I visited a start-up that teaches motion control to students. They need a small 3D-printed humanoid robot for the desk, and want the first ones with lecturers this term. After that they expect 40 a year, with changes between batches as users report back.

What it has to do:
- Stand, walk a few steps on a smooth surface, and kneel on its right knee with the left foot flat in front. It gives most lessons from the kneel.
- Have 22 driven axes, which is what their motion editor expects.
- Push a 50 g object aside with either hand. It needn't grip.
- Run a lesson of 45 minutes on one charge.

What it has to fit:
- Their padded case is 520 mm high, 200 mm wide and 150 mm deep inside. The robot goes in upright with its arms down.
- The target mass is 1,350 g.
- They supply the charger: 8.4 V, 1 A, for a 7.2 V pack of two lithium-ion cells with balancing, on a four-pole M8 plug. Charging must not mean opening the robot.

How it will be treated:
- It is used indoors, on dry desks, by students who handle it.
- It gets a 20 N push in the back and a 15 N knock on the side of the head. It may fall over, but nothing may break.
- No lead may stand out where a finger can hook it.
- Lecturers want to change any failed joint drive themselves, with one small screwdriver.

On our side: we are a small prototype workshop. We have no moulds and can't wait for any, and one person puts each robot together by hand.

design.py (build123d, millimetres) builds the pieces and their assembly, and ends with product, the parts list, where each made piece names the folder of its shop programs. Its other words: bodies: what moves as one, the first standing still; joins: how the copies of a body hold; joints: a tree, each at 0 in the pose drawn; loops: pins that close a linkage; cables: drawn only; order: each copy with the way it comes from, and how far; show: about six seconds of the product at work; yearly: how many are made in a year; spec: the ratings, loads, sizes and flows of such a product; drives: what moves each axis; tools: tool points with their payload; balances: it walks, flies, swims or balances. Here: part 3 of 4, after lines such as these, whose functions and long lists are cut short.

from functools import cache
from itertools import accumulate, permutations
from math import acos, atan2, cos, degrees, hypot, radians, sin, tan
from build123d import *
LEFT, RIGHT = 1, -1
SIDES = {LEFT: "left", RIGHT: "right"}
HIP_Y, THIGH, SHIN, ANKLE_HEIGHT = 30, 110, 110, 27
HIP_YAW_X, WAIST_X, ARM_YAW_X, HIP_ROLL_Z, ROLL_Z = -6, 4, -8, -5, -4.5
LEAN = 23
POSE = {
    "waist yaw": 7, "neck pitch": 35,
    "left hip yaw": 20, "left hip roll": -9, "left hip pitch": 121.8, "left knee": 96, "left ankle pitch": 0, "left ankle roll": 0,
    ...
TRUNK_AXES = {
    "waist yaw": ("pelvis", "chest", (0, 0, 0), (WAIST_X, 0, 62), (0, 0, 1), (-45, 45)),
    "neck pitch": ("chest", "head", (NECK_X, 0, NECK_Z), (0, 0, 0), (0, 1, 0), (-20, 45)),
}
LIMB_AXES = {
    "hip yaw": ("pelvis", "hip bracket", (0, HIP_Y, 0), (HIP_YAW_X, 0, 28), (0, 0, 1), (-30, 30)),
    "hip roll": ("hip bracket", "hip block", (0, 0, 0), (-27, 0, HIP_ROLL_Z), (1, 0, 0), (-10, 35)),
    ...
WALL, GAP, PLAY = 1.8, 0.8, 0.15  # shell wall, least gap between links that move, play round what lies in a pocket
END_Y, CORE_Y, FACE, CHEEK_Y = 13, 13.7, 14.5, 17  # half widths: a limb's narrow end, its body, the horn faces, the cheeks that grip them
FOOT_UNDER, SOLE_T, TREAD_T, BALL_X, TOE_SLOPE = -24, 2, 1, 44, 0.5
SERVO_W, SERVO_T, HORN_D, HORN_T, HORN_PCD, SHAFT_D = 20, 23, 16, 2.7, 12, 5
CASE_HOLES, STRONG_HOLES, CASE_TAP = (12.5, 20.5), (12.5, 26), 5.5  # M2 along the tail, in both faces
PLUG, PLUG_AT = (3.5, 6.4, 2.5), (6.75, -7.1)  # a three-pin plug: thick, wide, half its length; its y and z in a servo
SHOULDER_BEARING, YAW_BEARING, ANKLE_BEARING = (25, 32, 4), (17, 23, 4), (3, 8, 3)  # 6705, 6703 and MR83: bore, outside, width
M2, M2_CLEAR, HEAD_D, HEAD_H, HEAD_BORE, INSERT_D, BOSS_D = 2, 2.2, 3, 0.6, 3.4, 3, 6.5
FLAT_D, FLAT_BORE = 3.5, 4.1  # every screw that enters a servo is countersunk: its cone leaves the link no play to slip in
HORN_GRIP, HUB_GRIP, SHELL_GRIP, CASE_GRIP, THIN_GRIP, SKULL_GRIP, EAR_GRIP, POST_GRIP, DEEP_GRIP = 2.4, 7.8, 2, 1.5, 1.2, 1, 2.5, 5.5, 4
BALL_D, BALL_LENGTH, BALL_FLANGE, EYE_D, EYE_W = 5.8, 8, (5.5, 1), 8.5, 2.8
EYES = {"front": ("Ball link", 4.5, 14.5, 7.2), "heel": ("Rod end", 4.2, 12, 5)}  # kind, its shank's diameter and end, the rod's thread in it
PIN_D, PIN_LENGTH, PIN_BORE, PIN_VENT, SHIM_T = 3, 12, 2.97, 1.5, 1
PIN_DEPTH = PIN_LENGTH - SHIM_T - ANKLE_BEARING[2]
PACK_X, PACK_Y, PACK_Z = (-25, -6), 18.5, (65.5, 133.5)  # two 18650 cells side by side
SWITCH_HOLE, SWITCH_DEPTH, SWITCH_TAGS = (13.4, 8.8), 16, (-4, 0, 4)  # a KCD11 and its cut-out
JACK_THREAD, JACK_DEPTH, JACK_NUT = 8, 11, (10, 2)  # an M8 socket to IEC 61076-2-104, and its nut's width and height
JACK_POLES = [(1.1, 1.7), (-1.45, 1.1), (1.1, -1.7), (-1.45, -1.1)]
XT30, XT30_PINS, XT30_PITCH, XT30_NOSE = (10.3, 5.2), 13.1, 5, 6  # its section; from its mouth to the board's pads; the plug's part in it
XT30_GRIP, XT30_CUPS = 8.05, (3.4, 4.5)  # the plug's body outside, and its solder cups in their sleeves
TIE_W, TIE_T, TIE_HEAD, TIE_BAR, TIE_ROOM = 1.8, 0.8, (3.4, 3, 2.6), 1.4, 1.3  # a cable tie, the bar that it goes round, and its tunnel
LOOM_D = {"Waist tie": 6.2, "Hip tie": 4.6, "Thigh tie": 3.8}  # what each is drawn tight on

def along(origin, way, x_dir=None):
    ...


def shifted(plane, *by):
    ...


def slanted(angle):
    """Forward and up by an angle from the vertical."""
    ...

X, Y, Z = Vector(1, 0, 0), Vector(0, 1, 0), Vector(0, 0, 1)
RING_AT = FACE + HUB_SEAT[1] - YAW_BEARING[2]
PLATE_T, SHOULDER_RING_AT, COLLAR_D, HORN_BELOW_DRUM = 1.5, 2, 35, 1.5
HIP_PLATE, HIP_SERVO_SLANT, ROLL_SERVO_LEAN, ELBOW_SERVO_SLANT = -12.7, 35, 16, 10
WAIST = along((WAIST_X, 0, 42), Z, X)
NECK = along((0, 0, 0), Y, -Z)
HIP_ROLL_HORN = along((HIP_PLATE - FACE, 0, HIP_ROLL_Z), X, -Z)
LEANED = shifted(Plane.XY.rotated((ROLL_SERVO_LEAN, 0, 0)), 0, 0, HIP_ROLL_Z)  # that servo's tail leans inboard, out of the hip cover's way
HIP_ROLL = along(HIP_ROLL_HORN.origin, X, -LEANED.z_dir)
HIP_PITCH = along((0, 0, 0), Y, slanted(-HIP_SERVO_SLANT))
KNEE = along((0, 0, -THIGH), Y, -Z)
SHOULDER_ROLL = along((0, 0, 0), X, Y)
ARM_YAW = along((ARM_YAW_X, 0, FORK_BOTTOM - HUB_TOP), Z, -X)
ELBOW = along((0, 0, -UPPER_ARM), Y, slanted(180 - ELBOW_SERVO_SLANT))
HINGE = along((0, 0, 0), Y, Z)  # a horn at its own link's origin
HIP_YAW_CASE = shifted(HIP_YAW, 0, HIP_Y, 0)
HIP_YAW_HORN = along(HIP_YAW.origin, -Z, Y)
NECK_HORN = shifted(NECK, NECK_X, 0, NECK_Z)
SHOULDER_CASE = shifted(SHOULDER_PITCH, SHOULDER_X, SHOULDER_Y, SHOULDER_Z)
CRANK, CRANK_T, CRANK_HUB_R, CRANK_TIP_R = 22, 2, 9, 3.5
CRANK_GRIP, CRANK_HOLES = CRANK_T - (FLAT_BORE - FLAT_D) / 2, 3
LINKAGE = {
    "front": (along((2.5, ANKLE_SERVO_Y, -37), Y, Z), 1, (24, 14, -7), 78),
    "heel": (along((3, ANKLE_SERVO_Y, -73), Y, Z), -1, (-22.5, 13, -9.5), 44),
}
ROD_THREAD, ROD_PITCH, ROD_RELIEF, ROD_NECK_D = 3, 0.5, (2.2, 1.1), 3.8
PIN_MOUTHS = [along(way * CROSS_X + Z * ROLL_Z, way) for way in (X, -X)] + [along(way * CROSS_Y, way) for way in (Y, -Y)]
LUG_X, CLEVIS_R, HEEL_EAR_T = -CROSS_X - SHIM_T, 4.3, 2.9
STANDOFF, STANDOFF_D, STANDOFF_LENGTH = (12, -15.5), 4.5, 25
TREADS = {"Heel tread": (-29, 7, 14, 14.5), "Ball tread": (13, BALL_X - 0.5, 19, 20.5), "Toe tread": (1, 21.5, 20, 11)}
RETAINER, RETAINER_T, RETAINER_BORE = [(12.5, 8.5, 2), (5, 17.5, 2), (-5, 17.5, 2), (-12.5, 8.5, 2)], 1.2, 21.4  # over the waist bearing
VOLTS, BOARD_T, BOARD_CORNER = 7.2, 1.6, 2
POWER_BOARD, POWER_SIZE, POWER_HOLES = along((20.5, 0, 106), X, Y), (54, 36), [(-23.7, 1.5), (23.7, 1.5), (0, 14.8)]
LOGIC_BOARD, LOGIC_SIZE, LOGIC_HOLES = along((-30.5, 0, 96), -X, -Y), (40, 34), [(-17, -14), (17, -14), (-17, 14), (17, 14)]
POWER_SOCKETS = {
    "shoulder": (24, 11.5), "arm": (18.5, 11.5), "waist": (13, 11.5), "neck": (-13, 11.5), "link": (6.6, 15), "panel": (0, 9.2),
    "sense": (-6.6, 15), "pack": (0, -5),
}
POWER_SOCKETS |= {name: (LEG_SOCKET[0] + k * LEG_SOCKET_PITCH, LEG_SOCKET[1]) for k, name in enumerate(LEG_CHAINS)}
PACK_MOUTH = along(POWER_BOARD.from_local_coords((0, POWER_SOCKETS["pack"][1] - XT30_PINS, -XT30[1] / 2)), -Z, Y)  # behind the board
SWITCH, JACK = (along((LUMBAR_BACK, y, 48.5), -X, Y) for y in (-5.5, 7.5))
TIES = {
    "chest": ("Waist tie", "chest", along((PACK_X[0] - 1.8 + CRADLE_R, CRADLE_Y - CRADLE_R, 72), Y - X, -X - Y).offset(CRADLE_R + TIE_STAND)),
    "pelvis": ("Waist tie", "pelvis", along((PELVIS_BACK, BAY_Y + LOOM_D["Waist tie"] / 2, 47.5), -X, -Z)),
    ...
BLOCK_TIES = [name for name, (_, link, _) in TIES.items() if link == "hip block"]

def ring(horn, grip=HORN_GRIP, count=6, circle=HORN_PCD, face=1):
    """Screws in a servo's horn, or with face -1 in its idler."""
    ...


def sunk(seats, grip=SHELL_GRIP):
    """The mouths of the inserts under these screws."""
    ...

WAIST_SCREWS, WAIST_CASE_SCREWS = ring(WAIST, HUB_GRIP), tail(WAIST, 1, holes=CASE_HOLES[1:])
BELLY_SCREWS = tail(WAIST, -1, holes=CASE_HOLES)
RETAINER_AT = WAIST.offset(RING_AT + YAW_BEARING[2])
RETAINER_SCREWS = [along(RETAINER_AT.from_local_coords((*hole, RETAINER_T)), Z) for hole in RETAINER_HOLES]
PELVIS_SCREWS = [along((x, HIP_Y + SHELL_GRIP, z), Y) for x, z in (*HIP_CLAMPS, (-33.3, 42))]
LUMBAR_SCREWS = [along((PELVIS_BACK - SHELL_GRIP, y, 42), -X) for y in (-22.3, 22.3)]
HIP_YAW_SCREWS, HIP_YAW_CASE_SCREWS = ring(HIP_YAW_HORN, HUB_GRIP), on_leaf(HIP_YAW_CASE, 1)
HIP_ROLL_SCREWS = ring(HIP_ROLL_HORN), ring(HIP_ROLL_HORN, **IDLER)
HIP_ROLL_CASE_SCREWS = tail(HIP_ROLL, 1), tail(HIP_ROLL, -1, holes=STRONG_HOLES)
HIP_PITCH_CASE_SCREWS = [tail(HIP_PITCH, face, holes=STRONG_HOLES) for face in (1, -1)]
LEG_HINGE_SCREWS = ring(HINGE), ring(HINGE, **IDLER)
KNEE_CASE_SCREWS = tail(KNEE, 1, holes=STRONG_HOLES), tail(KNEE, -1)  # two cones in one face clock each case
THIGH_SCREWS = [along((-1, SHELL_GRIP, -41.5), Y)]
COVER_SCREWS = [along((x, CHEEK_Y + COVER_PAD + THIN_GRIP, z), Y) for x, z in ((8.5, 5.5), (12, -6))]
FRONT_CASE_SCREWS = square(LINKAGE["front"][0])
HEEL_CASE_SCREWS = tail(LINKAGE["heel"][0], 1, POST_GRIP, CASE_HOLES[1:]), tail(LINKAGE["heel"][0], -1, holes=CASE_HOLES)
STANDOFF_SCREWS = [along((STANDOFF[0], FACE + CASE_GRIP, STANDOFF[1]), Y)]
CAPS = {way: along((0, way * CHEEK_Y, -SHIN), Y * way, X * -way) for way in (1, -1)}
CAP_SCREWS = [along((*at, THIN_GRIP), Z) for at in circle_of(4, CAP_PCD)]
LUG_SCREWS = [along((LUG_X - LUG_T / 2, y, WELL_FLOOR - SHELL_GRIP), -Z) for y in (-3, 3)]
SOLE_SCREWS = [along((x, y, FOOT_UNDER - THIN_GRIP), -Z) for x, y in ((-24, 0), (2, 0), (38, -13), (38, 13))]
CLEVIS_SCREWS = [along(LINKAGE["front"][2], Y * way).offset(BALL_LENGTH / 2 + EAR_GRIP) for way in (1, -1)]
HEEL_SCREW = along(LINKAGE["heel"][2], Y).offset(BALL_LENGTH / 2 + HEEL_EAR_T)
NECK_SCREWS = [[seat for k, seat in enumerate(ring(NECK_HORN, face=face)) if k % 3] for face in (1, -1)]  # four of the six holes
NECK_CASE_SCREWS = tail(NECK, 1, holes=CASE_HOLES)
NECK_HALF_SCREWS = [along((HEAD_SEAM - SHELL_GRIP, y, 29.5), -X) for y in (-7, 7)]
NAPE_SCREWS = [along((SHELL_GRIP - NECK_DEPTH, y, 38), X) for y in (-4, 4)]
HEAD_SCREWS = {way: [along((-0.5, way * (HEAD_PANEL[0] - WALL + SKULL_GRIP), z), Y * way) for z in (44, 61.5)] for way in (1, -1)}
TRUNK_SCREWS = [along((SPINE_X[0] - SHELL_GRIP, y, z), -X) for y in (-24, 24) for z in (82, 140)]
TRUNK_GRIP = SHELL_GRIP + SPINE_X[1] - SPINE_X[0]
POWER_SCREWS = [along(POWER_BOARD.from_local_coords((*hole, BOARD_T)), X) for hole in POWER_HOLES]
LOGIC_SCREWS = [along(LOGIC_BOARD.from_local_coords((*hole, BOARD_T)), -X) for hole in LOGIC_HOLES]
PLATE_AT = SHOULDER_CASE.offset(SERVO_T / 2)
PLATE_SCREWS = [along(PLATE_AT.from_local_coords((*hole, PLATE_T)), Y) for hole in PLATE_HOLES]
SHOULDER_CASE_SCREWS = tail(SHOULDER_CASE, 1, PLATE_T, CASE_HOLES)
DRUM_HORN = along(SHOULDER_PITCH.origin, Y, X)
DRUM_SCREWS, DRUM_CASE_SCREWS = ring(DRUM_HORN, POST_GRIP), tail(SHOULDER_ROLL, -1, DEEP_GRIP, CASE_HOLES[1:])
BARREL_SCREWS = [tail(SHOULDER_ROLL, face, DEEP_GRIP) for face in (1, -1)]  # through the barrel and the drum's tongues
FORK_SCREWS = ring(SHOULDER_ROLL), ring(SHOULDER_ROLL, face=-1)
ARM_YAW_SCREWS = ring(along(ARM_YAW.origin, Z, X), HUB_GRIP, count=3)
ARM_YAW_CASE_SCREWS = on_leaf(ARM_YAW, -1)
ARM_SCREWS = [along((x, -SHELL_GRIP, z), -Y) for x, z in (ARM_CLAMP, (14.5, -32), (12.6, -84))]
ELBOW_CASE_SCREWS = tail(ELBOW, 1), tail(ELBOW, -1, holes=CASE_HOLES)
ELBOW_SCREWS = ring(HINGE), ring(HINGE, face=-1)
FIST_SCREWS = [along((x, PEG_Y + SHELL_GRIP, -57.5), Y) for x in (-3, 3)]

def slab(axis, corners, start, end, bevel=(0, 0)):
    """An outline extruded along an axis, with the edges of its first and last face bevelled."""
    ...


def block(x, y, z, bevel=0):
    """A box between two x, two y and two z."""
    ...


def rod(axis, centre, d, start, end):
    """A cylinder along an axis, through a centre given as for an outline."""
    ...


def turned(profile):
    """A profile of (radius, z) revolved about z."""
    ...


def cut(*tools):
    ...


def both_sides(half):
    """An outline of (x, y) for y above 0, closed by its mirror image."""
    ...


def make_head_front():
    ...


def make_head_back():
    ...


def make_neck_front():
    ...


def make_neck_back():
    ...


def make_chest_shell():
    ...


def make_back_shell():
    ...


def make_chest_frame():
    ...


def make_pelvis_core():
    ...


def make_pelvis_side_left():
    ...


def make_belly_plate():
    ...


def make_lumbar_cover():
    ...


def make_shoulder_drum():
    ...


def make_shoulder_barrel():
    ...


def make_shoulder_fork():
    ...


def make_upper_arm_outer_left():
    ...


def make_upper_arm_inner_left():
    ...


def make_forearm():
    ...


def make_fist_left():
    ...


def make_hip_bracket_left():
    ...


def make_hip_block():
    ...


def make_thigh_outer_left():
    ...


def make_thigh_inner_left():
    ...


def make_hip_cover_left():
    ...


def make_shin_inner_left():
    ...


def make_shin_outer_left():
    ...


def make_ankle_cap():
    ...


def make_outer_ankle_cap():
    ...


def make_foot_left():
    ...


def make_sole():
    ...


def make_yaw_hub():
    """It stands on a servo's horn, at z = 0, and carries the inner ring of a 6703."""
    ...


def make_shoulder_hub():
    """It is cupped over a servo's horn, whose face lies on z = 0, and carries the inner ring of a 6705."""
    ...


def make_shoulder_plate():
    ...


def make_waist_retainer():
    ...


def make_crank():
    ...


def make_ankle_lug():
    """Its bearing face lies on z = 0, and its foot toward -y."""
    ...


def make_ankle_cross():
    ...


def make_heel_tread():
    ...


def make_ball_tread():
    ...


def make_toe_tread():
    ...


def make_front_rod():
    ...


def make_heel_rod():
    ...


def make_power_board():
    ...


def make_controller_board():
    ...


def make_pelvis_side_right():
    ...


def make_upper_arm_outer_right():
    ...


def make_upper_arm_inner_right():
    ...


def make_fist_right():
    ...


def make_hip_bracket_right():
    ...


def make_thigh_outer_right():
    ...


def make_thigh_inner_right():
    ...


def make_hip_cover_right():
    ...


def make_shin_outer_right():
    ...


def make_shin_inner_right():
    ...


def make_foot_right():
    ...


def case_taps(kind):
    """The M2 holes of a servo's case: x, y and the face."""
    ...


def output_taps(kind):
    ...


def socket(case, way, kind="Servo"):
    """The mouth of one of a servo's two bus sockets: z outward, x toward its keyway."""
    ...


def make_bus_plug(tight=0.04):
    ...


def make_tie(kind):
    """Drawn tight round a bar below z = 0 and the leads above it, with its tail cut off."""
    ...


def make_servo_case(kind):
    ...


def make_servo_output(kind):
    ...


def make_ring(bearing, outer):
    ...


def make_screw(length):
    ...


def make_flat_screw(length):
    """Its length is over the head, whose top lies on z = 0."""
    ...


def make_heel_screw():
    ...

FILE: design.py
def make_sleeve(outside, bore, start, end):
    with BuildPart() as sleeve:
        add(rod("z", (0, 0), outside, start, end))
        cut(rod("z", (0, 0), bore, start, end))
    return sleeve.part


def make_pin():
    with BuildPart() as pin:
        add(rod("z", (0, 0), PIN_D, 0, PIN_LENGTH))
        chamfer(pin.edges().filter_by(GeomType.CIRCLE), 0.3)
    return pin.part


def make_ball():
    with BuildPart() as ball:
        Sphere(BALL_D / 2)
        Cylinder(1.6, BALL_LENGTH)
        add(rod("z", (0, 0), BALL_FLANGE[0], BALL_LENGTH / 2 - BALL_FLANGE[1], BALL_LENGTH / 2))
        Hole(M2 / 2)
    return ball.part


def make_eye(name):
    """Its shank points along x."""
    _, d, end, threaded = EYES[name]
    with BuildPart() as eye:
        Cylinder(EYE_D / 2, EYE_W)
        add(along((0, 0, 0), X) * turned([(0, 3.5), (1.4, 3.5), (d / 2, 6.5), (d / 2, end), (0, end)]))
        Sphere(BALL_D / 2 + 0.02, mode=Mode.SUBTRACT)
        cut(rod("x", (0, 0), ROD_THREAD, end - threaded - 1, end))
    return eye.part


def make_standoff():
    with BuildPart() as standoff:
        add(turned([(0, -4), (M2 / 2, -4), (M2 / 2, 0), (STANDOFF_D / 2, 0), (STANDOFF_D / 2, STANDOFF_LENGTH), (0, STANDOFF_LENGTH)]))
        cut(rod("z", (0, 0), M2, STANDOFF_LENGTH - 6, STANDOFF_LENGTH))
    return standoff.part


def make_pack():
    with BuildPart() as pack:
        add(slab("z", both_sides([(PACK_X[1], PACK_Y, 9), (PACK_X[0], PACK_Y, 9)]), *PACK_Z, bevel=(0.8, 0.8)))
    return pack.part


def xt30_nose(tight=0):
    """Keyed by its one round side."""
    x, y = XT30[0] / 2 - 0.7 + tight, XT30[1] / 2 - 0.7
    return slab("z", [(-x, -y), (x, -y, 1.5), (x, y, 1.5), (-x, y)], -XT30_NOSE, 0)


def make_pack_socket():
    """Its mouth lies on z = 0, and the board toward +y."""
    x, y = (size / 2 for size in XT30)
    with BuildPart() as receptacle:
        add(block((-x, x), (-y, y), (-9, 0)))
        for u in (-XT30_PITCH / 2, XT30_PITCH / 2):
            add([rod("z", (u, 0), 2, -XT30_PINS - 1, -9), rod("y", (u, -XT30_PINS), 1.7, -0.5, y + BOARD_T + 0.5)])
        cut(xt30_nose())
    return receptacle.part


def make_pack_plug():
    (x, y), (d, length) = (size / 2 for size in XT30), XT30_CUPS
    with BuildPart() as mate:
        add([xt30_nose(tight=0.02), block((-x, x), (-y, y), (0, XT30_GRIP))])
        add([rod("z", (u, 0), d, XT30_GRIP, XT30_GRIP + length) for u in (-XT30_PITCH / 2, XT30_PITCH / 2)])
    return mate.part


def make_jack():
    """The panel's face lies on z = 0."""
    with BuildPart() as jack:
        add(turned([
            (0, -JACK_DEPTH), (3.25, -JACK_DEPTH), (3.25, -8), (JACK_THREAD / 2, -8), (JACK_THREAD / 2, 0), (5, 0), (5, 4.5), (4, 4.5),
            (4, 0.5), (2.7, 0.5), (2.7, 4), (0, 4),
        ]))
        cut(*(rod("z", pole, 1.1, -1, 4) for pole in JACK_POLES))
    return jack.part


def make_jack_nut():
    with BuildPart() as nut:
        with BuildSketch():
            RegularPolygon(JACK_NUT[0] / 2, 6, major_radius=False)
            Circle(JACK_THREAD / 2, mode=Mode.SUBTRACT)
        extrude(amount=JACK_NUT[1])
    return nut.part


def make_switch():
    """The panel's face lies on z = 0; two sprung barbs catch behind it."""
    wide, high = (size / 2 - 0.1 for size in SWITCH_HOLE)
    with BuildPart() as switch:
        add(block((-7.5, 7.5), (-5.25, 5.25), (0, 1.5)))
        add(block((-wide + 1.6, wide - 1.6), (-high, high), (-11, 0)))
        add(slab("y", [(-5, 1.5), (5, 1.5), (5, 4), (0, 2.4), (-5, 2)], -3.2, 3.2))
        for way in (1, -1):
            add(slab(
                "y",
                [
                    (way * x, z)
                    for x, z in (
                        (wide - 1.6, -11), (wide, -11), (wide, -5), (wide + 0.5, -WALL - 0.05), (wide, -WALL - 0.05), (wide, -0.3),
                        (wide - 0.7, -0.3), (wide - 0.7, -10), (wide - 1.6, -10),
                    )
                ],
                -2.5,
                2.5,
            ))
        add([block((x - 0.3, x + 0.3), (-1.8, 1.8), (-SWITCH_DEPTH, -11)) for x in SWITCH_TAGS])
    return switch.part


# ---------------------------------------------------------------- the links in the pose
def sided(point, side):
    x, y, z = point
    return Vector(x, y * side, z)


def link_name(link, side):
    return link if link in ("pelvis", "chest", "head") else f"{SIDES[side]} {link}"


AXES = dict(TRUNK_AXES)
for side, word in SIDES.items():
    for name, (on, moves, origin, at, way, limits) in LIMB_AXES.items():
        AXES[f"{word} {name}"] = (link_name(on, side), link_name(moves, side), sided(origin, side), sided(at, side), sided(way, side) * side, limits)


def frames(height):
    placed = {"pelvis": Pos(0, 0, height) * Rot(0, LEAN, 0)}
    for axis, (carrier, link, start, through, direction, _) in AXES.items():
        placed[link] = placed[carrier] * Pos(start) * Pos(through) * Location((0, 0, 0), tuple(direction), POSE[axis]) * Pos(-Vector(through))
    return placed


# The left sole lies flat on the floor.
up = Plane(frames(0)["left shin"]).to_local_coords(Z) - Plane(frames(0)["left shin"]).to_local_coords(Vector())
POSE["left ankle pitch"] = degrees(atan2(-up.X, up.Z))
POSE["left ankle roll"] = degrees(atan2(-up.Y, hypot(up.X, up.Z)))
FRAME = frames(ANKLE_HEIGHT - frames(0)["left foot"].position.Z)


def point(link, at, side=LEFT):
    return (FRAME[link_name(link, side)] * Pos(sided(at, side))).position


def heading(link, way, side=LEFT):
    return point(link, way, side) - point(link, (0, 0, 0), side)


# Each crank stands where its rod reaches the ball on the foot.
CRANK_BALL = (CRANK, 0, FACE - BALL_LENGTH / 2)
for side, word in SIDES.items():
    for name, (servo, way, ball, length) in LINKAGE.items():
        foot_ball = point("foot", ball, side)
        reach = sided(Plane(FRAME[f"{word} shin"]).to_local_coords(foot_ball), side) - servo.origin - Y * CRANK_BALL[2]
        span = hypot(reach.X, reach.Z)
        angle = atan2(reach.Z, reach.X) + way * acos((CRANK**2 + reach.length**2 - length**2) / (2 * CRANK * span))
        FRAME[f"{word} {name} crank"] = FRAME[f"{word} shin"] * along(sided(servo.origin, side), Y * side, (cos(angle), 0, sin(angle))).location
        crank_ball = (FRAME[f"{word} {name} crank"] * Pos(CRANK_BALL)).position
        down, out = (foot_ball - crank_ball).normalized(), heading("shin", Y, side)
        FRAME[f"{word} {name} rod"] = along(crank_ball, out - down * out.dot(down), down).location


# ---------------------------------------------------------------- the copies, in the order in which they go together
COPIES = []  # name, piece, link, place
PRESSED, GLUED, TIED = [], [], []
SERVOS = {}  # axis: its case and output


def fit(piece, link, side=LEFT, at=Plane.XY):
    """One more copy of a piece, on a link; returns its name."""
    name = f"{piece}-{sum(copy[1] == piece for copy in COPIES) + 1}"
    link = link_name(link, side)
    COPIES.append((name, piece, link, FRAME[link] * along(sided(at.origin, side), sided(at.z_dir, side), sided(at.x_dir, side)).location))
    return name


def copies(piece, shape):
    return [place * shape for _, kind, _, place in COPIES if kind == piece]


def put(names, link=None, side=LEFT, *moves):
    """A step: the copies come in along these moves, given from their place outward in a link's directions."""
    step = {"put": [names] if isinstance(names, str) else list(names)}
    path = [heading(link, move, side) for move in moves]
    if len(path) == 1:
        return step | {"from": path[0].normalized(), "travel": round(path[0].length)}
    return step | ({"path": path} if path else {})


def group(name, steps, link, side, *moves):
    return [{"group": name, "steps": steps}, put(f"@{name}", link, side, *moves)]


def screws(seats, length, link, side=LEFT, travel=20, kind="Screw"):
    return put([fit(f"{kind} M2x{length}", link, side, seat) for seat in seats], link, side, seats[0].z_dir * travel)


def flats(seats, length, link, side=LEFT, travel=20):
    return screws(seats, length, link, side, travel, "Flat screw")


def inserts(host, mouths, link, side=LEFT, length=4):
    names = [fit(f"Insert M2x{length}", link, side, mouth) for mouth in mouths]
    PRESSED.extend((name, host) for name in names)
    return put(names, link, side, mouths[0].z_dir * 6)


def plug(axis, kind, side, link, case, way, *moves):
    name = fit("Bus plug", link, side, socket(case, way, kind))
    PRESSED.append((name, SERVOS[axis][0]))
    return put(name, link, side, *(moves or [case.x_dir * -12]))


def tie(name, host, side):
    kind, link, plane = TIES[name]
    TIED.append((fit(kind, link, side, along(plane.origin, plane.z_dir, plane.x_dir * side)), host))
    return put(TIED[-1][0]) | {"in_place": "tied"}


def servo(axis, kind, side, case_link, case, horn_link, horn, *moves, sockets=()):
    """A servo goes in with a lead in each of these sockets; the leads' other ends are still free."""
    SERVOS[axis] = [fit(f"{kind} case", case_link, side, case), fit(f"{kind} output", horn_link, side, horn)]
    if not sockets:
        return [put(SERVOS[axis], case_link, side, *moves)]
    return group(f"{axis} servo", [put(SERVOS[axis]), *(plug(axis, kind, side, case_link, case, way) for way in sockets)], case_link, side, *moves)


def bearing(size, side, inner_link, inner, outer_link, outer):
    return [fit(f"{size} bearing inner ring", inner_link, side, inner), fit(f"{size} bearing outer ring", outer_link, side, outer)]


def yaw_bearing(side, hub_link, horn, case_link, case, *moves):
    """A hub with its bearing pressed on."""
    hub = fit("Yaw hub", hub_link, side, horn.offset(FACE))
    rings = bearing("Yaw", side, hub_link, horn.offset(RING_AT), case_link, case.offset(RING_AT))
    PRESSED.append((rings[0], hub))
    return group(hub.lower(), [put(hub), put(rings, hub_link, side, horn.z_dir * -8)], hub_link, side, *moves)


def foot_steps(side):
    word, width = SIDES[side], ANKLE_BEARING[2]
    foot, cross = fit(f"Foot {word}", "foot", side), fit("Ankle cross", "cross", side)
    lug = fit("Ankle lug", "foot", side, along((LUG_X, 0, ROLL_Z), X, Y * side))
    joint = [put(cross)]
    for face in PIN_MOUTHS:
        way, seat = face.z_dir, face.offset(SHIM_T)
        rolls = way.X != 0
        pin = fit("Ankle pin", "cross", side, face.offset(-PIN_DEPTH))
        rings = bearing("Ankle", side, "cross", seat, "foot" if rolls else "shin", seat if rolls else shifted(seat, 0, 0, -SHIN))
        PRESSED.extend([(pin, cross), (rings[0], pin)])
        joint += [
            put(pin, "cross", side, way * PIN_LENGTH), put(fit("Shim", "cross", side, face), "cross", side, way * 8),
            put(rings, "cross", side, way * 2 * width),
        ]
    sole = fit("Sole", "foot", side)
    toe = along((BALL_X, 0, FOOT_UNDER - SOLE_T), (-TOE_SLOPE, 0, 1), (1, 0, TOE_SLOPE))
    treads = [fit(name, "foot", side, (toe if name == "Toe tread" else Plane.XY.offset(FOOT_UNDER - SOLE_T)).offset(-TREAD_T)) for name in TREADS]
    GLUED.extend((tread, sole) for tread in treads)
    steps = [put(foot), inserts(foot, sunk(SOLE_SCREWS, THIN_GRIP), "foot", side)]
    steps += group(f"{word} cross", joint, "foot", side, -X * 5, Z * 30)
    steps += [put(lug, "foot", side, -X * 5, Z * 30), screws(LUG_SCREWS, 6, "foot", side)]
    steps += [put(sole, "foot", side, -Z * 25), screws(SOLE_SCREWS, 4, "foot", side), put(treads, "foot", side, -Z * 15)]
    for name, (_, _, ball, length) in LINKAGE.items():
        link = f"{name} rod"
        bar = fit(f"{name.title()} rod", link, side, along((length / 2, 0, 0), X))
        kind = EYES[name][0]
        upper = [fit(f"{kind} eye", link, side), fit(f"{kind} ball", f"{name} crank", side, along(CRANK_BALL, Z))]
        lower = [fit(f"{kind} eye", link, side, along((length, 0, 0), Z, -X)), fit(f"{kind} ball", "foot", side, along(ball, Y))]
        ends = [put(bar), put(upper, link, side, -X * 10), put(lower, link, side, X * 10)]
        steps += group(f"{word} {link}", ends, "foot", side, Z * 25)
    steps += [screws([seat], 6, "foot", side) for seat in CLEVIS_SCREWS]
    return steps + [put(fit("Heel screw", "foot", side, HEEL_SCREW), "foot", side, Y * 20)]

def shin_steps(side):
    word = SIDES[side]
    inner, outer = fit(f"Shin inner {word}", "shin", side), fit(f"Shin outer {word}", "shin", side)
    foot = along((STANDOFF[0], FACE - STANDOFF_LENGTH, STANDOFF[1]), Y)
    cap_mouths = {way: [Plane(cap.location * mouth.location) for mouth in sunk(CAP_SCREWS, THIN_GRIP)] for way, cap in CAPS.items()}
    wall = [put(inner), inserts(inner, cap_mouths[-1], "shin", side, 3), inserts(inner, [foot], "shin", side)]
    for name, sockets in (("front", (1, -1)), ("heel", (-1,))):
        wall += servo(f"{word} {name} crank", "Plain servo", side, "shin", LINKAGE[name][0], f"{name} crank", Plane.XY, Y * 25, sockets=sockets)
    wall += [flats(FRONT_CASE_SCREWS + HEEL_CASE_SCREWS[1], 6, "shin", side), put(fit("Standoff", "shin", side, foot), "shin", side, Y * 25)]
    steps = group(f"{word} inner shin", wall, "shin", side, -Y * 45) + [flats(LEG_HINGE_SCREWS[1], 5, "shin", side)]
    steps += group(f"{word} foot", foot_steps(side), "shin", side, Y * 45)
    for name in LINKAGE:
        link = f"{name} crank"
        steps += [put(fit("Crank", link, side, Plane.XY.offset(FACE)), link, side, Z * 15), flats(ring(Plane.XY, CRANK_GRIP, CRANK_HOLES), 4, link, side)]
        steps += [screws([along((CRANK, 0, FACE + CRANK_T), Z)], 6, link, side)]
    steps += group(f"{word} outer shin", [put(outer), inserts(outer, cap_mouths[1], "shin", side, 3)], "shin", side, Y * 30)
    steps += [flats(LEG_HINGE_SCREWS[0], 5, "shin", side), screws(STANDOFF_SCREWS, 4, "shin", side), flats(HEEL_CASE_SCREWS[0], 10, "shin", side)]
    for way, cap in CAPS.items():
        place = along(cap.origin, cap.z_dir, cap.x_dir * side)
        steps += [
            put(fit("Outer ankle cap" if way > 0 else "Ankle cap", "shin", side, place), "shin", side, Y * way * 15),
            screws([mouth.offset(THIN_GRIP) for mouth in cap_mouths[way]], 4, "shin", side),
        ]
    return steps


def leg_steps(side):
    """The loom is plugged and tied in as the leg grows; its upper end hangs free."""
    word = SIDES[side]
    bracket, hip = fit(f"Hip bracket {word}", "hip bracket", side), fit("Hip block", "hip block", side)
    outer, inner = fit(f"Thigh outer {word}", "thigh", side), fit(f"Thigh inner {word}", "thigh", side)
    from_front = Vector(slanted(90 - HIP_SERVO_SLANT)) * 21, X * 25
    steps = [
        put(bracket), *yaw_bearing(side, "hip bracket", HIP_YAW_HORN, "pelvis", HIP_YAW_CASE, Z * 10),
        *servo(f"{word} hip yaw", "Plain servo", side, "pelvis", HIP_YAW_CASE, "hip bracket", HIP_YAW_HORN, Z * 10),
        flats(HIP_YAW_SCREWS, 10, "hip bracket", side, 30),
        *servo(f"{word} hip roll", "Strong servo", side, "hip bracket", HIP_ROLL, "hip block", HIP_ROLL_HORN, LEANED.z_dir * -40),
        *(flats(seats, 6, "hip bracket", side, 8) for seats in HIP_ROLL_CASE_SCREWS),
        plug(f"{word} hip roll", "Strong servo", side, "hip bracket", HIP_ROLL, -1), tie("bracket", bracket, side),
        put(hip, "hip bracket", side, -Z * 35), *(flats(seats, 5, "hip block", side) for seats in HIP_ROLL_SCREWS),
        *servo(f"{word} hip pitch", "Strong servo", side, "hip block", HIP_PITCH, "thigh", HINGE, *from_front, sockets=(-1,)),
        *(flats(seats, 6, "hip block", side) for seats in HIP_PITCH_CASE_SCREWS), *(tie(name, hip, side) for name in BLOCK_TIES),
    ]
    shell = [
        put(outer),
        inserts(outer, sunk(COVER_SCREWS, THIN_GRIP), "thigh", side, 3),
        *servo(f"{word} knee", "Strong servo", side, "thigh", KNEE, "shin", HINGE, -Y * 20, sockets=(1,)),
        flats(KNEE_CASE_SCREWS[0], 6, "thigh", side),
    ]
    steps += group(f"{word} outer thigh", shell, "thigh", side, Y * 45) + [tie("thigh", outer, side)]
    steps += group(f"{word} inner thigh", [put(inner), inserts(inner, sunk(THIGH_SCREWS), "thigh", side)], "thigh", side, -Y * 30)
    steps += [
        flats(LEG_HINGE_SCREWS[0], 5, "thigh", side), screws(THIGH_SCREWS, 6, "thigh", side, 30),
        flats(LEG_HINGE_SCREWS[1], 5, "thigh", side), flats(KNEE_CASE_SCREWS[1], 6, "thigh", side),
    ]
    steps += [put(fit(f"Hip cover {word}", "thigh", side), "thigh", side, Y * 15), screws(COVER_SCREWS, 4, "thigh", side)]
    return steps + shin_steps(side)


def arm_steps(side):
    """From the fork down."""
    word = SIDES[side]
    outer, inner = fit(f"Upper arm outer {word}", "upper arm", side), fit(f"Upper arm inner {word}", "upper arm", side)
    fork, forearm = fit("Shoulder fork", "fork", side), fit("Forearm", "forearm", side)
    steps = [
        put(fork), *yaw_bearing(side, "fork", ARM_YAW, "upper arm", ARM_YAW, -Z * 10),
        *servo(f"{word} arm yaw", "Plain servo", side, "upper arm", ARM_YAW, "fork", ARM_YAW, -Z * 10, sockets=(1, -1)),
        flats(ARM_YAW_SCREWS, 10, "fork", side, 50),
        *group(f"{word} outer arm", [put(outer), inserts(outer, sunk(ARM_SCREWS), "upper arm", side)], "upper arm", side, Y * 35),
        flats(ARM_YAW_CASE_SCREWS, 6, "upper arm", side, 50),
        *servo(f"{word} elbow", "Servo", side, "upper arm", ELBOW, "forearm", HINGE, -Y * 30, sockets=(-1,)),
        flats(ELBOW_CASE_SCREWS[0], 6, "upper arm", side), put(inner, "upper arm", side, -Y * 25),
        screws(ARM_SCREWS, 6, "upper arm", side), flats(ELBOW_CASE_SCREWS[1], 6, "upper arm", side),
    ]
    hand = [
        put(forearm), inserts(forearm, sunk(FIST_SCREWS), "forearm", side),
        put(fit(f"Fist {word}", "forearm", side), "forearm", side, -Z * 15), screws(FIST_SCREWS, 6, "forearm", side),
    ]
    return steps + group(f"{word} forearm", hand, "forearm", side, -Z * 45) + [flats(seats, 5, "forearm", side) for seats in ELBOW_SCREWS]


def shoulder_steps(side):
    """It is built outward on the chest frame, once the arm's two leads are drawn up the chimney."""
    word = SIDES[side]
    plate, hub = fit("Shoulder plate", "chest", side, PLATE_AT), fit("Shoulder hub", "shoulder", side, DRUM_HORN.offset(FACE))
    height = SERVO_T / 2 + SHOULDER_RING_AT
    rings = bearing("Shoulder", side, "shoulder", DRUM_HORN.offset(height), "chest", SHOULDER_CASE.offset(height))
    PRESSED.append((rings[0], hub))
    GLUED.append((rings[1], plate))
    raised = {"at": point("shoulder", (0, 0, 0), side), "axis": heading("shoulder", X, side) * side, "angle": 25}
    return [
        *servo(f"{word} shoulder pitch", "Plain servo", side, "chest", SHOULDER_CASE, "shoulder", DRUM_HORN, Y * 30, sockets=(1, -1)),
        put(plate, "chest", side, Y * 10),
        flats(SHOULDER_CASE_SCREWS, 6, "chest", side), flats(PLATE_SCREWS, 5, "chest", side),
        *group(hub.lower(), [put(hub), put(rings, "shoulder", side, -Y * 8)], "shoulder", side, Y * 10),
        put(fit("Shoulder drum", "shoulder", side, along((0, 0, 0), Z * side, X)), "shoulder", side, Y * 10), flats(DRUM_SCREWS, 8, "shoulder", side, 30),
        *servo(f"{word} shoulder roll", "Servo", side, "shoulder", SHOULDER_ROLL, "fork", SHOULDER_ROLL, Y * 20, sockets=(1,)),
        flats(DRUM_CASE_SCREWS, 8, "shoulder", side),
        put(fit("Shoulder barrel", "shoulder", side, along((0, 0, 0), Z, X * side)), "shoulder", side, Z * 35),
        *(flats(seats, 8, "shoulder", side) for seats in BARREL_SCREWS),
        {"group": f"{word} arm", "steps": arm_steps(side)}, put(f"@{word} arm", "shoulder", side, -Z * 25, -Z * 25 + Y * 40) | {"turn": raised},
        *(flats(seats, 5, "fork", side) for seats in FORK_SCREWS),
    ]


def robot_steps():
    core, frame, breast = fit("Pelvis core", "pelvis"), fit("Chest frame", "chest"), fit("Chest shell", "chest")
    neck, skull = fit("Neck front", "head"), fit("Head back", "head")
    steps = [put(core), inserts(core, sunk(LUMBAR_SCREWS), "pelvis"), inserts(core, sunk(RETAINER_SCREWS, RETAINER_T), "pelvis")]
    steps += [inserts(core, sunk(PELVIS_SCREWS), "pelvis", side) for side in SIDES]
    steps += [*servo("waist yaw", "Plain servo", LEFT, "pelvis", WAIST, "chest", WAIST, -Z * 35), flats(WAIST_CASE_SCREWS, 6, "pelvis")]
    steps += [
        plug("waist yaw", "Plain servo", LEFT, "pelvis", WAIST, 1, -X * 3, -X * 3 - Z * 15), *yaw_bearing(LEFT, "chest", WAIST, "pelvis", WAIST, Z * 10),
        put(fit("Waist retainer", "pelvis", LEFT, RETAINER_AT), "pelvis", LEFT, Z * 10), flats(RETAINER_SCREWS, 5, "pelvis"),
        put(fit("Belly plate", "pelvis"), "pelvis", LEFT, -Z * 40), flats(BELLY_SCREWS, 6, "pelvis"),
    ]
    for side, word in SIDES.items():
        steps += group(f"{word} leg", leg_steps(side), "pelvis", side, Y * 60)
        steps += [flats(HIP_YAW_CASE_SCREWS, 6, "pelvis", side), plug(f"{word} hip yaw", "Plain servo", side, "pelvis", HIP_YAW_CASE, 1)]
        steps += [plug(f"{word} hip yaw", "Plain servo", side, "pelvis", HIP_YAW_CASE, -1)]
        steps += [put(fit(f"Pelvis side {word}", "pelvis", side), "pelvis", side, Y * 16, Y * 16 + Z * 30), screws(PELVIS_SCREWS, 6, "pelvis", side)]
    spine = [put(frame), inserts(frame, sunk(POWER_SCREWS, BOARD_T), "chest", LEFT, 3), inserts(frame, sunk(LOGIC_SCREWS, BOARD_T), "chest")]
    spine += [inserts(frame, sunk(PLATE_SCREWS, PLATE_T), "chest", side) for side in SIDES]
    steps += group("frame", spine, "chest", LEFT, Z * 30) + [flats(WAIST_SCREWS, 10, "chest", LEFT, 95)]
    post = [
        put(neck),
        inserts(neck, sunk(NECK_HALF_SCREWS), "head"),
        *servo("neck pitch", "Servo", LEFT, "head", NECK, "chest", NECK_HORN, -X * 20, sockets=(1,)),
        flats(NECK_CASE_SCREWS, 6, "head"),
        put(fit("Neck back", "head"), "head", LEFT, -X * 15),
        screws(NECK_HALF_SCREWS, 6, "head"),
    ]
    steps += group("neck", post, "head", LEFT, Z * 35) + [flats(seats, 5, "chest") for seats in NECK_SCREWS]
    steps += [put(fit("Battery pack", "chest"), "chest", LEFT, Z * 90)]
    receptacle, mate = fit("Pack socket", "chest", LEFT, PACK_MOUTH), fit("Pack plug", "chest", LEFT, PACK_MOUTH)
    PRESSED.append((mate, receptacle))
    steps += group("power", [put(fit("Power board", "chest", LEFT, POWER_BOARD)), put(receptacle, "chest", LEFT, -X * 10)], "chest", LEFT, X * 30)
    steps += [screws(POWER_SCREWS, 5, "chest"), put(mate, "chest", LEFT, -Z * 7, -Z * 7 + X * 25)]
    steps += [put(fit("Controller board", "chest", LEFT, LOGIC_BOARD), "chest", LEFT, -X * 25), screws(LOGIC_SCREWS, 5, "chest")]
    for side in SIDES:
        steps += [tie("chest", frame, side), tie("pelvis", core, side), *shoulder_steps(side)]
    steps += group("breast", [put(breast), inserts(breast, sunk(TRUNK_SCREWS, TRUNK_GRIP), "chest")], "chest", LEFT, X * 50)
    steps += [put(fit("Back shell", "chest"), "chest", LEFT, -X * 75), screws(TRUNK_SCREWS, 8, "chest", LEFT, 50)]
    lumbar = [put(fit("Lumbar cover", "pelvis")), put(fit("Charge socket", "pelvis", LEFT, JACK), "pelvis", LEFT, -X * 25)]
    lumbar += [put(fit("Socket nut", "pelvis", LEFT, JACK.offset(-WALL - JACK_NUT[1])), "pelvis", LEFT, X * 20)]
    lumbar += [put(fit("Stop switch", "pelvis", LEFT, SWITCH), "pelvis", LEFT, -X * 25)]
    steps += group("lumbar", lumbar, "pelvis", LEFT, -X * 25) + [screws(LUMBAR_SCREWS, 6, "pelvis")]
    steps += group(
        "skull",
        [put(skull), *(inserts(skull, sunk(seats, SKULL_GRIP), "head") for seats in HEAD_SCREWS.values()), inserts(skull, sunk(NAPE_SCREWS), "head")],
        "head",
        LEFT,
        -X * 35,
    )
    return steps + [
        screws(NAPE_SCREWS, 6, "head", LEFT, 35), put(fit("Head front", "head"), "head", LEFT, X * 30),
        *(screws(seats, 4, "head") for seats in HEAD_SCREWS.values()),
    ]


ORDER = robot_steps()

if __name__ == "__main__":
    assembly = Compound(children=[
        *copies("Head front", make_head_front()),  # Head front
        *copies("Head back", make_head_back()),  # Head back
        *copies("Neck front", make_neck_front()),  # Neck front
        *copies("Neck back", make_neck_back()),  # Neck back
        *copies("Chest shell", make_chest_shell()),  # Chest shell
        *copies("Back shell", make_back_shell()),  # Back shell
        *copies("Chest frame", make_chest_frame()),  # Chest frame
        *copies("Pelvis core", make_pelvis_core()),  # Pelvis core
        *copies("Pelvis side left", make_pelvis_side_left()),  # Pelvis side left
        *copies("Pelvis side right", make_pelvis_side_right()),  # Pelvis side right
        *copies("Belly plate", make_belly_plate()),  # Belly plate
        *copies("Lumbar cover", make_lumbar_cover()),  # Lumbar cover
        *copies("Shoulder drum", make_shoulder_drum()),  # Shoulder drum
        *copies("Shoulder barrel", make_shoulder_barrel()),  # Shoulder barrel
        *copies("Shoulder fork", make_shoulder_fork()),  # Shoulder fork
        *copies("Upper arm outer left", make_upper_arm_outer_left()),  # Upper arm outer left
        *copies("Upper arm inner left", make_upper_arm_inner_left()),  # Upper arm inner left
        *copies("Upper arm outer right", make_upper_arm_outer_right()),  # Upper arm outer right
        *copies("Upper arm inner right", make_upper_arm_inner_right()),  # Upper arm inner right
        *copies("Forearm", make_forearm()),  # Forearm
        *copies("Fist left", make_fist_left()),  # Fist left
        *copies("Fist right", make_fist_right()),  # Fist right
        *copies("Hip bracket left", make_hip_bracket_left()),  # Hip bracket left
        *copies("Hip bracket right", make_hip_bracket_right()),  # Hip bracket right
        *copies("Hip block", make_hip_block()),  # Hip block
        *copies("Thigh outer left", make_thigh_outer_left()),  # Thigh outer left
        *copies("Thigh inner left", make_thigh_inner_left()),  # Thigh inner left
        *copies("Thigh outer right", make_thigh_outer_right()),  # Thigh outer right
        *copies("Thigh inner right", make_thigh_inner_right()),  # Thigh inner right
        *copies("Hip cover left", make_hip_cover_left()),  # Hip cover left
        *copies("Hip cover right", make_hip_cover_right()),  # Hip cover right
        *copies("Shin outer left", make_shin_outer_left()),  # Shin outer left
        *copies("Shin inner left", make_shin_inner_left()),  # Shin inner left
        *copies("Shin outer right", make_shin_outer_right()),  # Shin outer right
        *copies("Shin inner right", make_shin_inner_right()),  # Shin inner right
        *copies("Ankle cap", make_ankle_cap()),  # Ankle cap
        *copies("Outer ankle cap", make_outer_ankle_cap()),  # Outer ankle cap
        *copies("Foot left", make_foot_left()),  # Foot left
        *copies("Foot right", make_foot_right()),  # Foot right
        *copies("Sole", make_sole()),  # Sole
        *copies("Heel tread", make_heel_tread()),  # Heel tread
        *copies("Ball tread", make_ball_tread()),  # Ball tread
        *copies("Toe tread", make_toe_tread()),  # Toe tread
        *copies("Yaw hub", make_yaw_hub()),  # Yaw hub
        *copies("Waist retainer", make_waist_retainer()),  # Waist retainer
        *copies("Shoulder plate", make_shoulder_plate()),  # Shoulder plate
        *copies("Shoulder hub", make_shoulder_hub()),  # Shoulder hub
        *copies("Crank", make_crank()),  # Crank
        *copies("Ankle lug", make_ankle_lug()),  # Ankle lug
        *copies("Ankle cross", make_ankle_cross()),  # Ankle cross
        *copies("Front rod", make_front_rod()),  # Front rod
        *copies("Heel rod", make_heel_rod()),  # Heel rod
        *copies("Power board", make_power_board()),  # Power board
        *copies("Controller board", make_controller_board()),  # Controller board
        *copies("Servo case", make_servo_case("Servo")),  # Servo case
        *copies("Servo output", make_servo_output("Servo")),  # Servo output
        *copies("Plain servo case", make_servo_case("Plain servo")),  # Plain servo case
        *copies("Plain servo output", make_servo_output("Plain servo")),  # Plain servo output
        *copies("Strong servo case", make_servo_case("Strong servo")),  # Strong servo case
        *copies("Strong servo output", make_servo_output("Strong servo")),  # Strong servo output
        *copies("Bus plug", make_bus_plug()),  # Bus plug
        *copies("Waist tie", make_tie("Waist tie")),  # Waist tie
        *copies("Hip tie", make_tie("Hip tie")),  # Hip tie
        *copies("Thigh tie", make_tie("Thigh tie")),  # Thigh tie
        *copies("Shoulder bearing inner ring", make_ring(SHOULDER_BEARING, outer=False)),  # Shoulder bearing inner ring
        *copies("Shoulder bearing outer ring", make_ring(SHOULDER_BEARING, outer=True)),  # Shoulder bearing outer ring
        *copies("Yaw bearing inner ring", make_ring(YAW_BEARING, outer=False)),  # Yaw bearing inner ring
        *copies("Yaw bearing outer ring", make_ring(YAW_BEARING, outer=True)),  # Yaw bearing outer ring
        *copies("Ankle bearing inner ring", make_ring(ANKLE_BEARING, outer=False)),  # Ankle bearing inner ring
        *copies("Ankle bearing outer ring", make_ring(ANKLE_BEARING, outer=True)),  # Ankle bearing outer ring
        *copies("Ball link eye", make_eye("front")),  # Ball link eye
        *copies("Ball link ball", make_ball()),  # Ball link ball
        *copies("Rod end eye", make_eye("heel")),  # Rod end eye
        *copies("Rod end ball", make_ball()),  # Rod end ball
        *copies("Ankle pin", make_pin()),  # Ankle pin
        *copies("Shim", make_sleeve(5, PIN_D + 0.05, 0, SHIM_T)),  # Shim
        *copies("Standoff", make_standoff()),  # Standoff
        *copies("Battery pack", make_pack()),  # Battery pack
        *copies("Pack socket", make_pack_socket()),  # Pack socket
        *copies("Pack plug", make_pack_plug()),  # Pack plug
        *copies("Stop switch", make_switch()),  # Stop switch
        *copies("Charge socket", make_jack()),  # Charge socket
        *copies("Socket nut", make_jack_nut()),  # Socket nut
        *copies("Heel screw", make_heel_screw()),  # Heel screw
        *copies("Insert M2x3", make_sleeve(INSERT_D, M2, -3, 0)),  # Insert M2x3
        *copies("Insert M2x4", make_sleeve(INSERT_D, M2, -4, 0)),  # Insert M2x4
        *copies("Screw M2x4", make_screw(4)),  # Screw M2x4
        *copies("Screw M2x5", make_screw(5)),  # Screw M2x5
        *copies("Screw M2x6", make_screw(6)),  # Screw M2x6
        *copies("Screw M2x8", make_screw(8)),  # Screw M2x8
        *copies("Flat screw M2x4", make_flat_screw(4)),  # Flat screw M2x4
        *copies("Flat screw M2x5", make_flat_screw(5)),  # Flat screw M2x5
        *copies("Flat screw M2x6", make_flat_screw(6)),  # Flat screw M2x6
        *copies("Flat screw M2x8", make_flat_screw(8)),  # Flat screw M2x8
        *copies("Flat screw M2x10", make_flat_screw(10)),  # Flat screw M2x10
    ])


# ---------------------------------------------------------------- the product
GREY, WHITE, RED = "#8e8c92 plastic", "#efece6 plastic", "#7d1c24 anodised aluminium"
SERVO_UNIT = {  # name, grams, finish; rated and stall torque in N m and degrees a second on two cells
    "Servo": ("bus servo 34x20x23 with idler, 7.4 V 1.2 A, coreless, 320:1, magnetic encoder", 21, "black plastic", 0.22, 0.88, 438),
    "Plain servo": ("bus servo 34x20x23, 7.4 V 1.2 A, coreless, 320:1, magnetic encoder", 21, "black plastic", 0.22, 0.88, 438),
    "Strong servo": ("bus servo 40x20x23 with idler, 7.4 V 1.7 A, steel gears, magnetic encoder", 50, "black anodised aluminium", 0.5, 1.5, 240),
}


def thread(male, start, end, d=M2, pitch=0.4):
    return {"male": male, "d": d, "pitch": pitch, "from": start, "to": end}


def made(piece, material, finish):
    return {"folder": piece.lower().replace(" ", "_"), "material": material, "finish": finish}


PIECES = {name: made(name, "rubber NR", "black rubber") for name in TREADS}
PIECES |= {
    "Crank": made("Crank", "aluminium 6061-T6", "#6f6d72 anodised aluminium"), "Ankle lug": made("Ankle lug", "aluminium 6061-T6", RED),
}
PIECES |= {name: made(name, "aluminium 6061-T6", "aluminium") for name in ("Yaw hub", "Shoulder hub", "Waist retainer", "Shoulder plate")}
PIECES |= {"Ankle cross": made("Ankle cross", "acetal (POM)", WHITE)}
PIECES |= {name: made(name, "stainless steel 303", "stainless steel") for name in ("Front rod", "Heel rod")}
PIECES |= {name: made(name, "FR4", "green plastic") for name in ("Power board", "Controller board")}
for kind, (unit, grams, finish, *_) in SERVO_UNIT.items():
    PIECES[f"{kind} case"] = {
        "bought": unit,
        "finish": finish,
        "grams": grams - 2,
        "threads": [thread(False, [x, y, face * SERVO_T / 2], [x, y, face * (SERVO_T / 2 - CASE_TAP)]) for x, y, face in case_taps(kind)],
    }
    PIECES[f"{kind} output"] = {
        "bought": unit,
        "finish": "blackened steel",
        "material": "aluminium 6061-T6",
        "grams": 2,
        "threads": [thread(False, [x, y, face * FACE], [x, y, face * (FACE - HORN_T)]) for x, y, face in output_taps(kind)],
    }
for size, unit, grams in (
    ("Shoulder", "ball bearing 6705-2RS 25x32x4", 3.6), ("Yaw", "ball bearing 6703ZZ 17x23x4", 2), ("Ankle", "ball bearing MR83ZZ 3x8x3", 0.3),
):
    PIECES |= {
        f"{size} bearing {race} ring": {"bought": unit, "finish": "steel", "material": "bearing steel 100Cr6", "grams": grams}
        for race in ("inner", "outer")
    }
for name, unit, finish, material, grams in (
    ("front", "nylon ball link M3, flanged 5.8 ball tapped M2", "#77757b plastic", "PA6-GF30", 0.4),
    ("heel", "steel rod end M3, flanged 5.8 ball tapped M2", "steel", "steel C45", 1.3),
):
    end, _, mouth, threaded = EYES[name]
    PIECES[f"{end} eye"] = {
        "bought": unit,
        "finish": finish,
        "material": material,
        "grams": grams,
        "threads": [thread(False, [mouth, 0, 0], [mouth - threaded - 1, 0, 0], ROD_THREAD, ROD_PITCH)],
    }
    PIECES[f"{end} ball"] = {
        "bought": unit,
        "finish": "steel",
        "material": "bearing steel 100Cr6",
        "grams": 0.8,
        "threads": [thread(False, [0, 0, BALL_LENGTH / 2], [0, 0, -BALL_LENGTH / 2])],
    }
for kind, head, lengths in (("Screw", "pan", (4, 5, 6, 8)), ("Flat screw", "countersunk", (4, 5, 6, 8, 10))):
    for length in lengths:
        PIECES[f"{kind} M2x{length}"] = {
            "bought": f"JCIS 10-70 {head} head screw M2x{length}, cross recess PH0, with nylon locking patch",
            "finish": "blackened steel",
            "material": "bolt steel 23MnB4",
            "threads": [thread(True, [0, 0, 0 if head == "pan" else (M2 - FLAT_D) / 2], [0, 0, -length])],
        }
PIECES |= {
    "Insert M2x3": {"bought": "INSERT M2x3"}, "Insert M2x4": {"bought": "INSERT M2x4"},
    "Heel screw": {"bought": "ISO7045 M2x8", "finish": "blackened steel"},  # it and the push rods' threads are set in threadlocker
    "Ankle pin": {"bought": f"ISO2338 {PIN_D}x{PIN_LENGTH}"},
    "Bus plug": {"bought": "keyed crimp housing, 3 pins at 2 mm, 3 A", "finish": "white plastic", "material": "PA6", "grams": 0.15},
    "Shim": {"bought": "shim washer 3x5x1", "finish": "steel", "material": "stainless steel 304"},
    "Standoff": {
        "bought": "round standoff 4.5x25, M2 male-female",
        "finish": RED,
        "material": "aluminium 6061-T6",
        "threads": [thread(True, [0, 0, 0], [0, 0, -4]), thread(False, [0, 0, STANDOFF_LENGTH], [0, 0, STANDOFF_LENGTH - 6])],
    },
    "Battery pack": {
        "bought": "Li-ion battery pack 2S 18650, 7.2 V 2500 mAh 30 A, with protection board, power leads, and balance and thermistor lead",
        "finish": "blue plastic",
        "grams": 100,
    },
    "Pack socket": {"bought": "board connector XT30PW-M, 15 A, 30 A peak", "finish": "yellow plastic", "material": "PA6", "grams": 1.1},
    "Pack plug": {"bought": "cable connector XT30U-F, 15 A, 30 A peak", "finish": "yellow plastic", "material": "PA6", "grams": 0.9},
    "Stop switch": {"bought": "rocker switch KCD11 snap-in, on-off-on, 3 A", "finish": "black plastic", "material": "PA6", "grams": 2},
    "Charge socket": {
        "bought": "panel socket M8, 4 shrouded female poles, keyed, 4 A", "finish": "black plastic", "material": "PA6", "grams": 3,
        "threads": [thread(True, [0, 0, 0], [0, 0, -8], JACK_THREAD, 1)],
    },
    "Socket nut": {
        "bought": "panel nut M8x1, 10 across flats", "finish": "steel", "material": "mild steel S235",
        "threads": [thread(False, [0, 0, JACK_NUT[1]], [0, 0, 0], JACK_THREAD, 1)],
    },
}
PIECES |= {kind: {"bought": f"cable tie {TIE_W} x 71", "finish": "black plastic", "material": "PA6", "flexible": True} for kind in LOOM_D}
for _, piece, *_ in COPIES:  # all the rest is sintered nylon
    PIECES.setdefault(piece, made(piece, "PA12", WHITE if piece.startswith(("Shoulder barrel", "Shoulder fork", "Hip cover", "Sole")) else GREY))


def from_pose(angles):
    return {axis: round(angle - POSE[axis], 1) for axis, angle in angles.items()}


ARMS_OUT, LEGS_APART = {"left shoulder roll": 75, "right shoulder roll": 75}, {"left hip roll": 10, "right hip roll": 10}
AFTER = dict.fromkeys(("waist yaw", "shoulder pitch", "arm yaw", "elbow", "knee", "right hip roll"), ARMS_OUT) | {
    "hip pitch": ARMS_OUT | LEGS_APART | {"right knee": 90},
    "left hip yaw": ARMS_OUT | {"left hip roll": 22, "left hip pitch": 85, "left knee": 10},
    "left hip roll": ARMS_OUT | {"left hip pitch": 80, "left knee": 20},
    "left ankle pitch": {"left hip roll": 0, "left knee": 60},
    "left shoulder roll": {"left shoulder pitch": 100},
}

JOINTS, LOOPS, DRIVES = [], [], []
for name, (on, moves, _, at, way, limits) in AXES.items():
    axis = FRAME[moves] * along(at, way).location
    JOINTS.append({
        "name": name, "type": "hinge", "on": on, "moves": moves, "at": axis.position, "axis": axis.z_axis.direction,
        "range": [round(end - POSE[name], 1) for end in limits],
    })
    JOINTS[-1] |= {"after": from_pose(first) for axis, first in AFTER.items() if name.endswith(axis)}
    if name in SERVOS:
        rated, peak, speed = SERVO_UNIT[SERVOS[name][0].rpartition(" case")[0]][3:]
        DRIVES.append({"joint": name, "by": SERVOS[name], "rated": rated, "peak": peak, "speed": speed})
for side, word in SIDES.items():
    for name, (_, _, ball, _) in LINKAGE.items():
        crank, link = f"{word} {name} crank", f"{word} {name} rod"
        JOINTS.append({
            "name": crank, "type": "hinge", "on": f"{word} shin", "moves": crank, "at": FRAME[crank].position,
            "axis": FRAME[crank].z_axis.direction,
        })
        JOINTS.append({
            "name": link, "type": "ball", "on": crank, "moves": link, "at": FRAME[link].position, "axis": FRAME[link].z_axis.direction,
            "range": {"tilt": [-15, 15], "lean": [-15, 15], "turn": [-60, 60]},
        })
        LOOPS.append({"type": "ball", "between": [link, f"{word} foot"], "at": point("foot", ball, side), "axis": heading("foot", Y, side)})
    # Both ankle servos work on each axis: opposite strokes pitch the foot, like strokes roll it. Each axis names one of them
    # The axes share the cranks' travel and torque: beyond 15 degrees of pitch the controller narrows the roll
    pitch_lever, roll_lever = (sum(abs(ball[k]) for _, _, ball, _ in LINKAGE.values()) / 2 for k in (0, 1))
    for axis, other, name, lever in (("pitch", "roll", "front", pitch_lever), ("roll", "pitch", "heel", roll_lever)):
        rated, peak, speed = SERVO_UNIT["Plain servo"][3:]
        gain = lever / CRANK
        DRIVES.append({
            "joint": f"{word} ankle {axis}", "with": f"{word} ankle {other}", "by": SERVOS[f"{word} {name} crank"],
            "rated": round(2 * rated * gain, 2), "peak": round(2 * peak * gain, 2), "speed": round(speed / gain),
        })


def plugged(case, way, kind="Servo"):
    """Where the wires leave a servo's plug, and a point just behind it."""
    return [socket(case, way, kind).offset(PLUG[2] + run).origin for run in (0, 1.5)]

def on_board(name):
    """Where the wires lie in a plug on the power board, and leave it."""
    return [POWER_BOARD.from_local_coords((*POWER_SOCKETS[name], BOARD_T + height)) for height in (6.5, 8)]


def to_loom(name):
    """From a leg's socket, down inside the breast."""
    y = POWER_SOCKETS[name][0]
    bend = [(x, y + (LOOM_START[1] - y) * part, z) for x, z, part in ((33, 97, 0.05), (34, 94, 0.2), (32, 90, 0.5), (26, 84.5, 0.8))]
    return [("chest", *on_board(name), *bend)]


def in_tie(name):
    kind, link, plane = TIES[name]
    return [(link, *(plane.from_local_coords((x, 0, LOOM_D[kind] / 2)) for x in (-1.5, 1.5)))]


# A leg's leads run as one loom, without a splice, and each leaves it only just past a tie. From tie to tie it crosses one joint, and is
# cut to length for that joint's whole range, in which it bends no tighter than 6 mm: 58 over the waist, 48 over the hip's yaw, 50 over its
# roll and 96 over its pitch, whose bight rolls to and fro inside the thigh. Each link stands with the points on it.
# A short bow of it stands out behind each hip, and under a thigh that is raised high
LOOM_START = (20.5, 16.5, 80)
WAIST_SPAN = {
    LEFT: [("chest", (-35, 11.5, 74), (-38.5, 5, 73.5), (-41, 2.5, 69), (-42, 4.5, 63.5)), ("pelvis", (-41.5, 6.5, 59), (-39.5, 14.5, 55))],
    RIGHT: [
        ("chest", (-32, 16, 73), (-33.5, 6, 76), (-33, 0.5, 74.5), (-33.5, -2, 71.5), (-35.5, -2, 65.5)),
        ("pelvis", (-38, 9, 59.5), (-39, 15, 54.5)),
    ],
}
YAW_SPAN = {
    LEFT: [("pelvis", (-40.5, 16.5, 39.5), (-45, 19, 33)), ("hip bracket", (-47, 6, 28), (-47, 4, 23), (-46.5, 0, 21), (-45.5, -7.5, 19))],
    RIGHT: [("pelvis", (-39, 17, 37), (-41, 21.5, 31.5)), ("hip bracket", (-44, 3.5, 28), (-47, 2.5, 24), (-48, -3.5, 21), (-46, -8.5, 18))],
}
ROLL_SPAN = {
    LEFT: [("hip bracket", (-48, -10.5, -1)), ("hip block", (-49, -11, -11.5), (-45, -11.5, -17), (-37, -11, -19))],
    RIGHT: [("hip bracket", (-48.5, -10.5, -4)), ("hip block", (-48, -11.5, -12), (-44, -11.5, -16.5), (-36, -11, -18.5))],
}
PITCH_SPAN = {
    LEFT: [(
        "thigh", (-33.5, 3.5, -10), (-31, 8.5, -14), (-25, 11, -20), (-14, 9, -31.5), (-11, 8.5, -37.5), (-6, 7, -54.5), (-0.5, 7, -59.5),
        (6, 7, -59.5), (11, 7, -55),
    )],
    RIGHT: [(
        "thigh", (-9.5, 4.5, -36), (-10.5, 8, -41.5), (-11.5, 9.5, -49), (-11, 9.5, -62.5), (-7, 8.5, -72), (-0.5, 8, -76), (5.5, 7, -75.5),
        (11, 6.5, -71), (13.5, 6.5, -62.5),
    )],
}
LOOM = {  # in stretches, most of them named for the tie that they end in
    side: {
        "chest": [("chest", LOOM_START, (13.5, 19, 76.5), (4.5, 22, 74.5), (-6, 23.5, 73), (-17, 24, 72), (-24, 24, 72)), *in_tie("chest")],
        "waist": WAIST_SPAN[side], "pelvis": in_tie("pelvis"), "bracket": YAW_SPAN[side] + in_tie("bracket"),
        "strap": ROLL_SPAN[side] + in_tie("strap"), "gusset": [("hip block", (-20, -9.5, -18.5), (-14.5, -9, -22)), *in_tie("gusset")],
        "tail": [("hip block", (4.5, -9.5, -33), (11.5, -10.5, -33.5), (18, -11.5, -30), (23.5, -10, -25.5)), *in_tie("tail")],
        "thigh": PITCH_SPAN[side] + in_tie("thigh"),
        "end": [("thigh", (11.5, 4, -40), (11, 1.5, -39.5), (10.5, -3, -42.5), (10, -6, -50), (9, -7, -62))],
    }
    for side in SIDES
}
# The two leads of an arm go up the chimney, round a bight over the pack and into the drum: 100 long, of which 150 degrees of pitch take 94.
YOKE = [
    (
        "chest", (2, 3, 120), (2, 3, 128), (-0.5, 2.5, 136.5), (-5.5, 2.5, 141.5), (-12, 2, 143.5), (-20.5, 3, 142), (-25, 6, 139),
        (-26, 9.5, 137.5), (-24, 15.5, 137), (-18, 18.5, 139.5), (-8.5, 18, 144), (-1.5, 18.5, 145.5), (4, 21, 146), (8, 28, 145.5),
    ),
    ("shoulder", (2, -34.5, 21.7), (0.5, -29.5, 20.5), (0.5, -27, 16.5)),
]
FRONT_SERVO, HEEL_SERVO = (servo for servo, *_ in LINKAGE.values())
KNEE_CROSSING = [  # with a bight of 20 in the kneecap
    (
        "thigh", (8.5, -7, -70), (9, -6.8, -77), (10.5, -6.5, -82.5), (11.3, -6.5, -92), (11.3, -6.5, -101), (11.3, -6.5, -109), (9.9, -6.5, -115.7),
        (5.7, -6.5, -119.9), (0.5, -6.5, -121.6), (-3, -6.5, -125),
    ),
    (
        "shin", (18.5, -2, 7), (21, 7, 4), (22, 9, -3), (21, 3, -8), (18.5, -6, -12), (18, -8, -20), (16.5, -10, -36), (17.5, -10, -54),
        (16.5, -10, -60.5), (12, -10, -62), *plugged(FRONT_SERVO, 1)[::-1],
    ),
]
